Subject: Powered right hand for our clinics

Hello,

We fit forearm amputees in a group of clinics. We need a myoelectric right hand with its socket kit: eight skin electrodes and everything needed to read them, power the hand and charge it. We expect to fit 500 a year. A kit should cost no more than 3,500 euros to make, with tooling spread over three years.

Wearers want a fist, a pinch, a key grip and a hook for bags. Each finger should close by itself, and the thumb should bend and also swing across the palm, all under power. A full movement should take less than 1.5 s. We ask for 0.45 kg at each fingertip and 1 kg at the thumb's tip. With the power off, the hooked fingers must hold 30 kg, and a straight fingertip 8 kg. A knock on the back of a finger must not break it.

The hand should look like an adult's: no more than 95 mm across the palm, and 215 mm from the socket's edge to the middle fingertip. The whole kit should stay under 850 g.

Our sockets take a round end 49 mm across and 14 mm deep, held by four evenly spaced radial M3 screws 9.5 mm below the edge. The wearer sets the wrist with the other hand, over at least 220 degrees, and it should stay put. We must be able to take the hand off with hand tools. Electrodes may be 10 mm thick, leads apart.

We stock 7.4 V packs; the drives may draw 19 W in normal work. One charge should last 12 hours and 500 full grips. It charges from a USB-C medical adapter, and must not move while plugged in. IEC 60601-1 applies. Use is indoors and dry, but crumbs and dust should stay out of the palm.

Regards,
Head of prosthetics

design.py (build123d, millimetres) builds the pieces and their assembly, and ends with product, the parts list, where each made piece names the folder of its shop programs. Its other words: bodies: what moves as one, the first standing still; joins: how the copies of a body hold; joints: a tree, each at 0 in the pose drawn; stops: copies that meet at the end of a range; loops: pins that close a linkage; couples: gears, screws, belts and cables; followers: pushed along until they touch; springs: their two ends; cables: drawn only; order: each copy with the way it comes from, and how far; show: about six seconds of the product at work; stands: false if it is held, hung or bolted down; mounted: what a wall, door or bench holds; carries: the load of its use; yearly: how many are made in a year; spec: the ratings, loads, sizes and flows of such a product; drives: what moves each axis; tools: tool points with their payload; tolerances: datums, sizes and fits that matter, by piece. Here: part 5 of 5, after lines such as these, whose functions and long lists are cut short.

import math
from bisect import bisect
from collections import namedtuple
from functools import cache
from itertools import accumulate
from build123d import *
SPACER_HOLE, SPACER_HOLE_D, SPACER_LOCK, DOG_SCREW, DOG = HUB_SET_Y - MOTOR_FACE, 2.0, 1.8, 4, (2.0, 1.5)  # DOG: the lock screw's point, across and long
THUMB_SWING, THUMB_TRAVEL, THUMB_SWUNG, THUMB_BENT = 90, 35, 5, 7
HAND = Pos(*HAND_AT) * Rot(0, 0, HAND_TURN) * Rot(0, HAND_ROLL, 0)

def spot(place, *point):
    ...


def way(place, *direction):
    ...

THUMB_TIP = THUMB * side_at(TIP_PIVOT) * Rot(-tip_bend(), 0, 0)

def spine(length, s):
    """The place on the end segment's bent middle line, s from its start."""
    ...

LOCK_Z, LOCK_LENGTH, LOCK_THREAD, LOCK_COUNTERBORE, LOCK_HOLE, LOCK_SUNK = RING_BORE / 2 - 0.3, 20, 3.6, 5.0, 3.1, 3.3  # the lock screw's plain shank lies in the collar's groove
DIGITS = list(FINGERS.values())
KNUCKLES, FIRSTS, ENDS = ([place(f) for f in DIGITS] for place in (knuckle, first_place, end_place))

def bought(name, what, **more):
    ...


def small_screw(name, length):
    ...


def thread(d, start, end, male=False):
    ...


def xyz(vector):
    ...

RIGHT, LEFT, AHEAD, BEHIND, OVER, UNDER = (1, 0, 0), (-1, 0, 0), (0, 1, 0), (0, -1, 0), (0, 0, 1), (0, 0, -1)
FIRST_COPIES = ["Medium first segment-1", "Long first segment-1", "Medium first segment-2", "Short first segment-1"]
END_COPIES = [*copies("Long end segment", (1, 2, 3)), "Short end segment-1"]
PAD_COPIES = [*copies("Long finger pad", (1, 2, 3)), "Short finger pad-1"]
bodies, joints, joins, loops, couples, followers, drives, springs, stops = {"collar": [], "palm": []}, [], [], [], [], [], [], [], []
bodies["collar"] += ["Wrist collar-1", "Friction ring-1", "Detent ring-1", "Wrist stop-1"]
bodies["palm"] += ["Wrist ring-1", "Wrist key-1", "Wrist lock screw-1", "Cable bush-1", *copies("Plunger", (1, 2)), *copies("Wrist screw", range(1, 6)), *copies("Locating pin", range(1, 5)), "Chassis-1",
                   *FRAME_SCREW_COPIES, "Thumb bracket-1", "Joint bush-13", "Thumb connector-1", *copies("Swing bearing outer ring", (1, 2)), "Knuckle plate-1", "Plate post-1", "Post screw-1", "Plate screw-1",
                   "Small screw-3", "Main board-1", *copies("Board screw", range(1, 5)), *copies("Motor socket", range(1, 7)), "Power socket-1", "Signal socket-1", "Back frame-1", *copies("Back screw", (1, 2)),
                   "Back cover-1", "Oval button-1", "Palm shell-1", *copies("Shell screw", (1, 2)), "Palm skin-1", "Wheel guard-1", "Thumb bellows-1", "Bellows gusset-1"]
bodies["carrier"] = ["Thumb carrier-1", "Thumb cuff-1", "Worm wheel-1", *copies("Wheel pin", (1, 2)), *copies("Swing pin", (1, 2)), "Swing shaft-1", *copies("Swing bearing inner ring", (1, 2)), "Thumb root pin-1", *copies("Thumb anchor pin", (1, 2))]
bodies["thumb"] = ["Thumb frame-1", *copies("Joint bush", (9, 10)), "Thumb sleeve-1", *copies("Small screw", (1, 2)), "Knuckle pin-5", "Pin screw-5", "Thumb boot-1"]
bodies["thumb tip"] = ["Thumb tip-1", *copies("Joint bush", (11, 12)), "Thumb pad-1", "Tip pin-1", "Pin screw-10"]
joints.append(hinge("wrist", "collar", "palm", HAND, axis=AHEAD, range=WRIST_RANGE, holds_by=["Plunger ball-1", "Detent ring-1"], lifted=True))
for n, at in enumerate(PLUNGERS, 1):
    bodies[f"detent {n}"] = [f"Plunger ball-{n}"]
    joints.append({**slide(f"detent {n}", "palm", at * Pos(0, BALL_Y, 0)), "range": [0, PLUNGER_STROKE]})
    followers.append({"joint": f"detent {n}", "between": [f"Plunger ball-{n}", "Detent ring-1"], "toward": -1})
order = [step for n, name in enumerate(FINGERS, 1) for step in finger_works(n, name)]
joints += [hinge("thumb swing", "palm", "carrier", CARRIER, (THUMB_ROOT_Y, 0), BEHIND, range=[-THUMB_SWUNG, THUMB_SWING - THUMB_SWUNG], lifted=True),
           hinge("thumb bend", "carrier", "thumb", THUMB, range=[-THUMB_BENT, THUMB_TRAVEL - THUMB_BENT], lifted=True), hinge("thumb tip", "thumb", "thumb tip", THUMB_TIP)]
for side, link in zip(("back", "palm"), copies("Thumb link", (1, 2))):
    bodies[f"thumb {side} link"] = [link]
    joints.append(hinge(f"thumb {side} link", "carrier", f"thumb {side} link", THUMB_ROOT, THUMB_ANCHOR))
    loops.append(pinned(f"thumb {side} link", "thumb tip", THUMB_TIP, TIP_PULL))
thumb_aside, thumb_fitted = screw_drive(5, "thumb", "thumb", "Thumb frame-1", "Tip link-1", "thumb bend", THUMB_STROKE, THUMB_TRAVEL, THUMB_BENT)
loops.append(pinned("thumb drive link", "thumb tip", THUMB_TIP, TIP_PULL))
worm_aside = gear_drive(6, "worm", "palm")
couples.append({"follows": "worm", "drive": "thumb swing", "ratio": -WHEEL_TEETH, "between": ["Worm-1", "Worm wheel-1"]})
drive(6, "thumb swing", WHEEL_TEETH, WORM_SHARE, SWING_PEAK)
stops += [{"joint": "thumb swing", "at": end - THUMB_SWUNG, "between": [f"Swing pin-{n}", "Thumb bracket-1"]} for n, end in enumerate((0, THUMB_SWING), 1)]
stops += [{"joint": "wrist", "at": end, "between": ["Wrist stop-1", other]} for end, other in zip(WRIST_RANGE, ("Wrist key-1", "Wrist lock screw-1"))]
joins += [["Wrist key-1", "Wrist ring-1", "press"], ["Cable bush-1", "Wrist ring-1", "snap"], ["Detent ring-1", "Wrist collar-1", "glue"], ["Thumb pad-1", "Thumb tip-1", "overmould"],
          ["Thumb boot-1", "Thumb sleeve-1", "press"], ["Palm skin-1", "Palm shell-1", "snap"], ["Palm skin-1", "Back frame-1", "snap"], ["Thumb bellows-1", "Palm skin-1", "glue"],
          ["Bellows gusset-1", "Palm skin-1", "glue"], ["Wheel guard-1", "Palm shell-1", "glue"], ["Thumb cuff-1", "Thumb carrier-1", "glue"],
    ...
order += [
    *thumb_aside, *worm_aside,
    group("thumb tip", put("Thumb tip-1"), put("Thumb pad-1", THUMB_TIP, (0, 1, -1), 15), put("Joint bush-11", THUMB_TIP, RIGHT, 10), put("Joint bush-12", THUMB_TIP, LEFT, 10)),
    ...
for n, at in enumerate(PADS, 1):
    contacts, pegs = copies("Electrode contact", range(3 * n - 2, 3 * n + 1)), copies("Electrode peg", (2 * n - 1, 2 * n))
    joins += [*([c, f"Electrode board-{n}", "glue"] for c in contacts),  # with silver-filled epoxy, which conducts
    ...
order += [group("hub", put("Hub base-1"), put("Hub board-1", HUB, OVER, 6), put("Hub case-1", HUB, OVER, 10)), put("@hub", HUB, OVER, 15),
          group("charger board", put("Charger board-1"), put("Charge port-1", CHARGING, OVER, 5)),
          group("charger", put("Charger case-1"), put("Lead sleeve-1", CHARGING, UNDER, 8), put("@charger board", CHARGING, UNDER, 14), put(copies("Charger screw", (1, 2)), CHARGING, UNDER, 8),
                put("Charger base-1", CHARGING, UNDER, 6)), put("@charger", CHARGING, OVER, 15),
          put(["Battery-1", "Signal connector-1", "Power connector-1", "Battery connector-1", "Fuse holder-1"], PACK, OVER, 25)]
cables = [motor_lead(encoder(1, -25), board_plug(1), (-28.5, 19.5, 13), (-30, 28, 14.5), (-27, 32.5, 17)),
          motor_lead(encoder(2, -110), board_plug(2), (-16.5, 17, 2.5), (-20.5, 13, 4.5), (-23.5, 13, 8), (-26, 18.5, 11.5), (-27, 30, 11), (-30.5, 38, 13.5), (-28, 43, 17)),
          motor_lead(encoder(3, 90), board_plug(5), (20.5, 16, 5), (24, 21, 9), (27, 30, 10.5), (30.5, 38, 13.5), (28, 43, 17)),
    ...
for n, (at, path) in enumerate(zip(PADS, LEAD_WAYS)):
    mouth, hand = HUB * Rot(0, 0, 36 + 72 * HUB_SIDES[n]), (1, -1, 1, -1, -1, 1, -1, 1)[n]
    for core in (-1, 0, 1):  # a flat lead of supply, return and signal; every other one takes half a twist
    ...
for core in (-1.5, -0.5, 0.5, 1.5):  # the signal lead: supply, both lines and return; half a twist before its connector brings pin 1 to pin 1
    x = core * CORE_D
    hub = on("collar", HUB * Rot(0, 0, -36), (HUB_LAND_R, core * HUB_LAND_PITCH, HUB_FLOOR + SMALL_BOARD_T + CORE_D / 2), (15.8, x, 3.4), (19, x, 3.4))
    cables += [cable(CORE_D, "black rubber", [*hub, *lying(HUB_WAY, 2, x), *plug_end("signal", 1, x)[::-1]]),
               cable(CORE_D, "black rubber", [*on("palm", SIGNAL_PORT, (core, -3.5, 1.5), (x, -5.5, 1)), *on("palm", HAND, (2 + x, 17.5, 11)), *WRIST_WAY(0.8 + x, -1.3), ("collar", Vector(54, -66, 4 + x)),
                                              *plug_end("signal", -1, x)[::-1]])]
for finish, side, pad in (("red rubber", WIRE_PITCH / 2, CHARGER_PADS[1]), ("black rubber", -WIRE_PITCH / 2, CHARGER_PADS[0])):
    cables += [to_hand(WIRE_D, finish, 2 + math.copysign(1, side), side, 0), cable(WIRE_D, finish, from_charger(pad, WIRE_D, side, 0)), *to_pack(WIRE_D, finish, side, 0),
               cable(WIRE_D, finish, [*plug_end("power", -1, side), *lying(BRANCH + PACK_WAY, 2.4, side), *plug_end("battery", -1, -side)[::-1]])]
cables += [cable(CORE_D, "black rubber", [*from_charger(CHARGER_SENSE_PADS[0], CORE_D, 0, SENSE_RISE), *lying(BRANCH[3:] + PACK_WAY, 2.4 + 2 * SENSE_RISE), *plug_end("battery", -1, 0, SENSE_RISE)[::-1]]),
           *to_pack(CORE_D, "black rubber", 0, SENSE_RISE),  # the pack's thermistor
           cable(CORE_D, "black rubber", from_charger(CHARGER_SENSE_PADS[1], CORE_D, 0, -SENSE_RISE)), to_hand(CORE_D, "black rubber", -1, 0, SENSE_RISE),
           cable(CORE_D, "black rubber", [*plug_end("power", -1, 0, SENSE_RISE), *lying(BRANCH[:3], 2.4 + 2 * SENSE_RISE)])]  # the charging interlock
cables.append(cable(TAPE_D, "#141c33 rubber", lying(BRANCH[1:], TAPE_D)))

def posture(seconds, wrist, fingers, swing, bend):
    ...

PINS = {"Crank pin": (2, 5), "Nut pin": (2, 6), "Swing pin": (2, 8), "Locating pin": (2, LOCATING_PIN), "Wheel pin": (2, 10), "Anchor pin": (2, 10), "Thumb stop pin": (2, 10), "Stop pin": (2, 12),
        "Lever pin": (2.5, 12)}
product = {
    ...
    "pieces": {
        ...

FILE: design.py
        **bought("Wrist lock screw", "slotted headless screw with shank DIN 427 M3x20 A2", finish="stainless steel", material="stainless steel 304",
                 threads=thread(3, (0, 0, LOCK_THREAD - LOCK_LENGTH), (0, 0, -LOCK_LENGTH), True)),
        **bought("Frame screw", "ISO10642 M2.5x6"), **bought("Post screw", "ISO10642 M2x20"),
        **bought("Shaft set screw", "ISO4026 M1.6x2"), **bought("Motor set screw", "ISO4026 M2x2"), **bought("Wrist stop", "ISO4026 M2.5x4"), **bought("Sleeve screw", "ISO4762 M2x3"),
        **bought("Spacer screw", "set screw with dog point ISO 4028 M3x4, 45H", finish="blackened steel", material="alloy steel 42CrMo4", threads=thread(3, (0, 0, 0), (0, 0, DOG[1] - DOG_SCREW), True)),
        **bought("Pin screw", "ISO7045 M1.6x4"), **small_screw("Small screw", 5), **small_screw("Plate screw", 8),
        **bought("Board screw", "ISO7045 M2x4"), **bought("Shell screw", "ISO7045 M2x5"), **bought("Back screw", "TAPPING 2.2x8"), **bought("Charger screw", "TAPPING 2.2x5"),
        **{name: {"bought": f"hardened stainless dowel pin ISO 8734 {d} m6 x {length}", "finish": "stainless steel", "material": "stainless steel 420"} for name, (d, length) in PINS.items()},
        **bought("Swing shaft", "ISO2338 4x26"),
        **bought("Motor socket", "connector JST SH 6-way 1 A, socket with its plug", finish="white plastic", material="PA6", grams=0.2),
        **bought("Power socket", "connector Molex Pico-Lock 4-way 6 A, socket with its plug", finish="white plastic", material="PA6", grams=0.4),
        **bought("Signal socket", "connector JST SH 4-way 1 A, socket with its plug", finish="white plastic", material="PA6", grams=0.2),
        **bought("Charge port", "connector USB Type-C receptacle, upright, 16 contacts, 5 V 3 A", finish="dark grey plastic", material="stainless steel 304", grams=0.6),
        **bought("Battery", "lithium-ion battery pack 2S 18650, 7.4 V 2600 mAh, with protection board and thermistor", finish="#dfe0f7 plastic", material="PVC", grams=100),
        **bought("Signal connector", "in-line connector 4-way 1.25 mm, mated pair", finish="white plastic", material="PA6", grams=0.5),
        **bought("Thumb connector", "in-line connector 6-way 1 mm 1 A, latched, mated pair", finish="white plastic", material="PA6", grams=0.3),
        **bought("Power connector", "in-line connector 3-way 2.5 mm 6 A, mated pair", finish="white plastic", material="PA6", grams=1.2),
        **bought("Battery connector", "in-line connector 3-way 3 mm 7 A, mated pair", finish="white plastic", material="PA6", grams=1.6),
        **bought("Fuse holder", "in-line fuse holder with time-lag fuse 5 A 32 V", finish="white plastic", material="PA6", grams=0.8),
    },
    "bodies": bodies,
    "joins": joins,
    "joints": joints,
    "loops": loops,
    "couples": couples,
    "followers": followers,
    "springs": springs,
    "tolerances": {"together": [["Worm wheel", "Thumb carrier"]]},  # their two pin holes are reamed in one go, on the shaft
    "drives": drives,
    "stops": stops,  # each drive finds its zero against its stop, at low current
    "tools": [*({"on": pad, "at": xyz(spot(end * spine(f.end, f.end - 4), 0, 0, -3)), "payload_kg": 0.45} for pad, end, f in zip(PAD_COPIES, ENDS, DIGITS)),
              {"on": "Thumb pad-1", "at": xyz(spot(THUMB_TIP, 0, 19, -9)), "payload_kg": 1.0}],
    # Rails: 7.4 V from the pack, through a 5 A time-lag fuse and the battery and power connectors to the main board, where three DRV8833 feed the six gearmotors: 2.6 A rated, 5.2 A with all six stalled.
    # 3.3 V, 100 mA, from the main board's regulator: controller, radio, the six encoders (in the motor leads), and through the signal lead the hub and its eight electrodes.
    # 5 V, 1.5 A at most, from USB-C (a medical adapter, which isolates) into the charger board. It charges the pack at 0.75 A through the taped branch, while the pack's thermistor reads 0 to 60 C.
    # The oval button stops all bridges at once; held, it switches the 3.3 V rail on or off. A plug in the charging port holds that rail off. The screws and the worm hold without brakes.
    "cables": cables,
    "order": order,
    "show": [posture(1.0, 160, (0, 0, 0, 0), 0, 0), posture(1.1, 160, (41, 44, 60, 60), 88, 19), posture(1.1, 160, (0, 0, 0, 0), 0, 0), posture(1.2, 160, (76, 76, 76, 76), 0, 0),
             posture(0.3, 160, (58, 76, 76, 76), 0, 0), posture(0.9, 160, (58, 76, 76, 76), 23, 26), posture(1.2, 0, [f.bent for f in DIGITS], THUMB_SWUNG, THUMB_BENT)],
    "stands": False,
    "mounted": ["Wrist collar-1"],
    "carries": [{"on": FIRST_COPIES, "newtons": 294, "way": xyz(way(HAND, *AHEAD))}],  # 30 kg in the hook grip, as the knuckles and the wrist feel it; what it asks of a drive stands under the loads
    "spec": {"grams": 680, "volts": 7.4, "watts": 19,
             "loads": [{"on": END_COPIES[1], "newtons": 78, "way": xyz(way(ENDS[1], *OVER)), "at": xyz(spot(ENDS[1] * spine(DIGITS[1].end, DIGITS[1].end - 8), 0, 0, 1))},  # 8 kg on a straight fingertip
                       {"on": FIRST_COPIES[0], "newtons": 98, "way": xyz(way(FIRSTS[0], *OVER)), "at": xyz(spot(FIRSTS[0], 0, 22, -9))}]},  # a third of the hook's load, square to a first segment
}
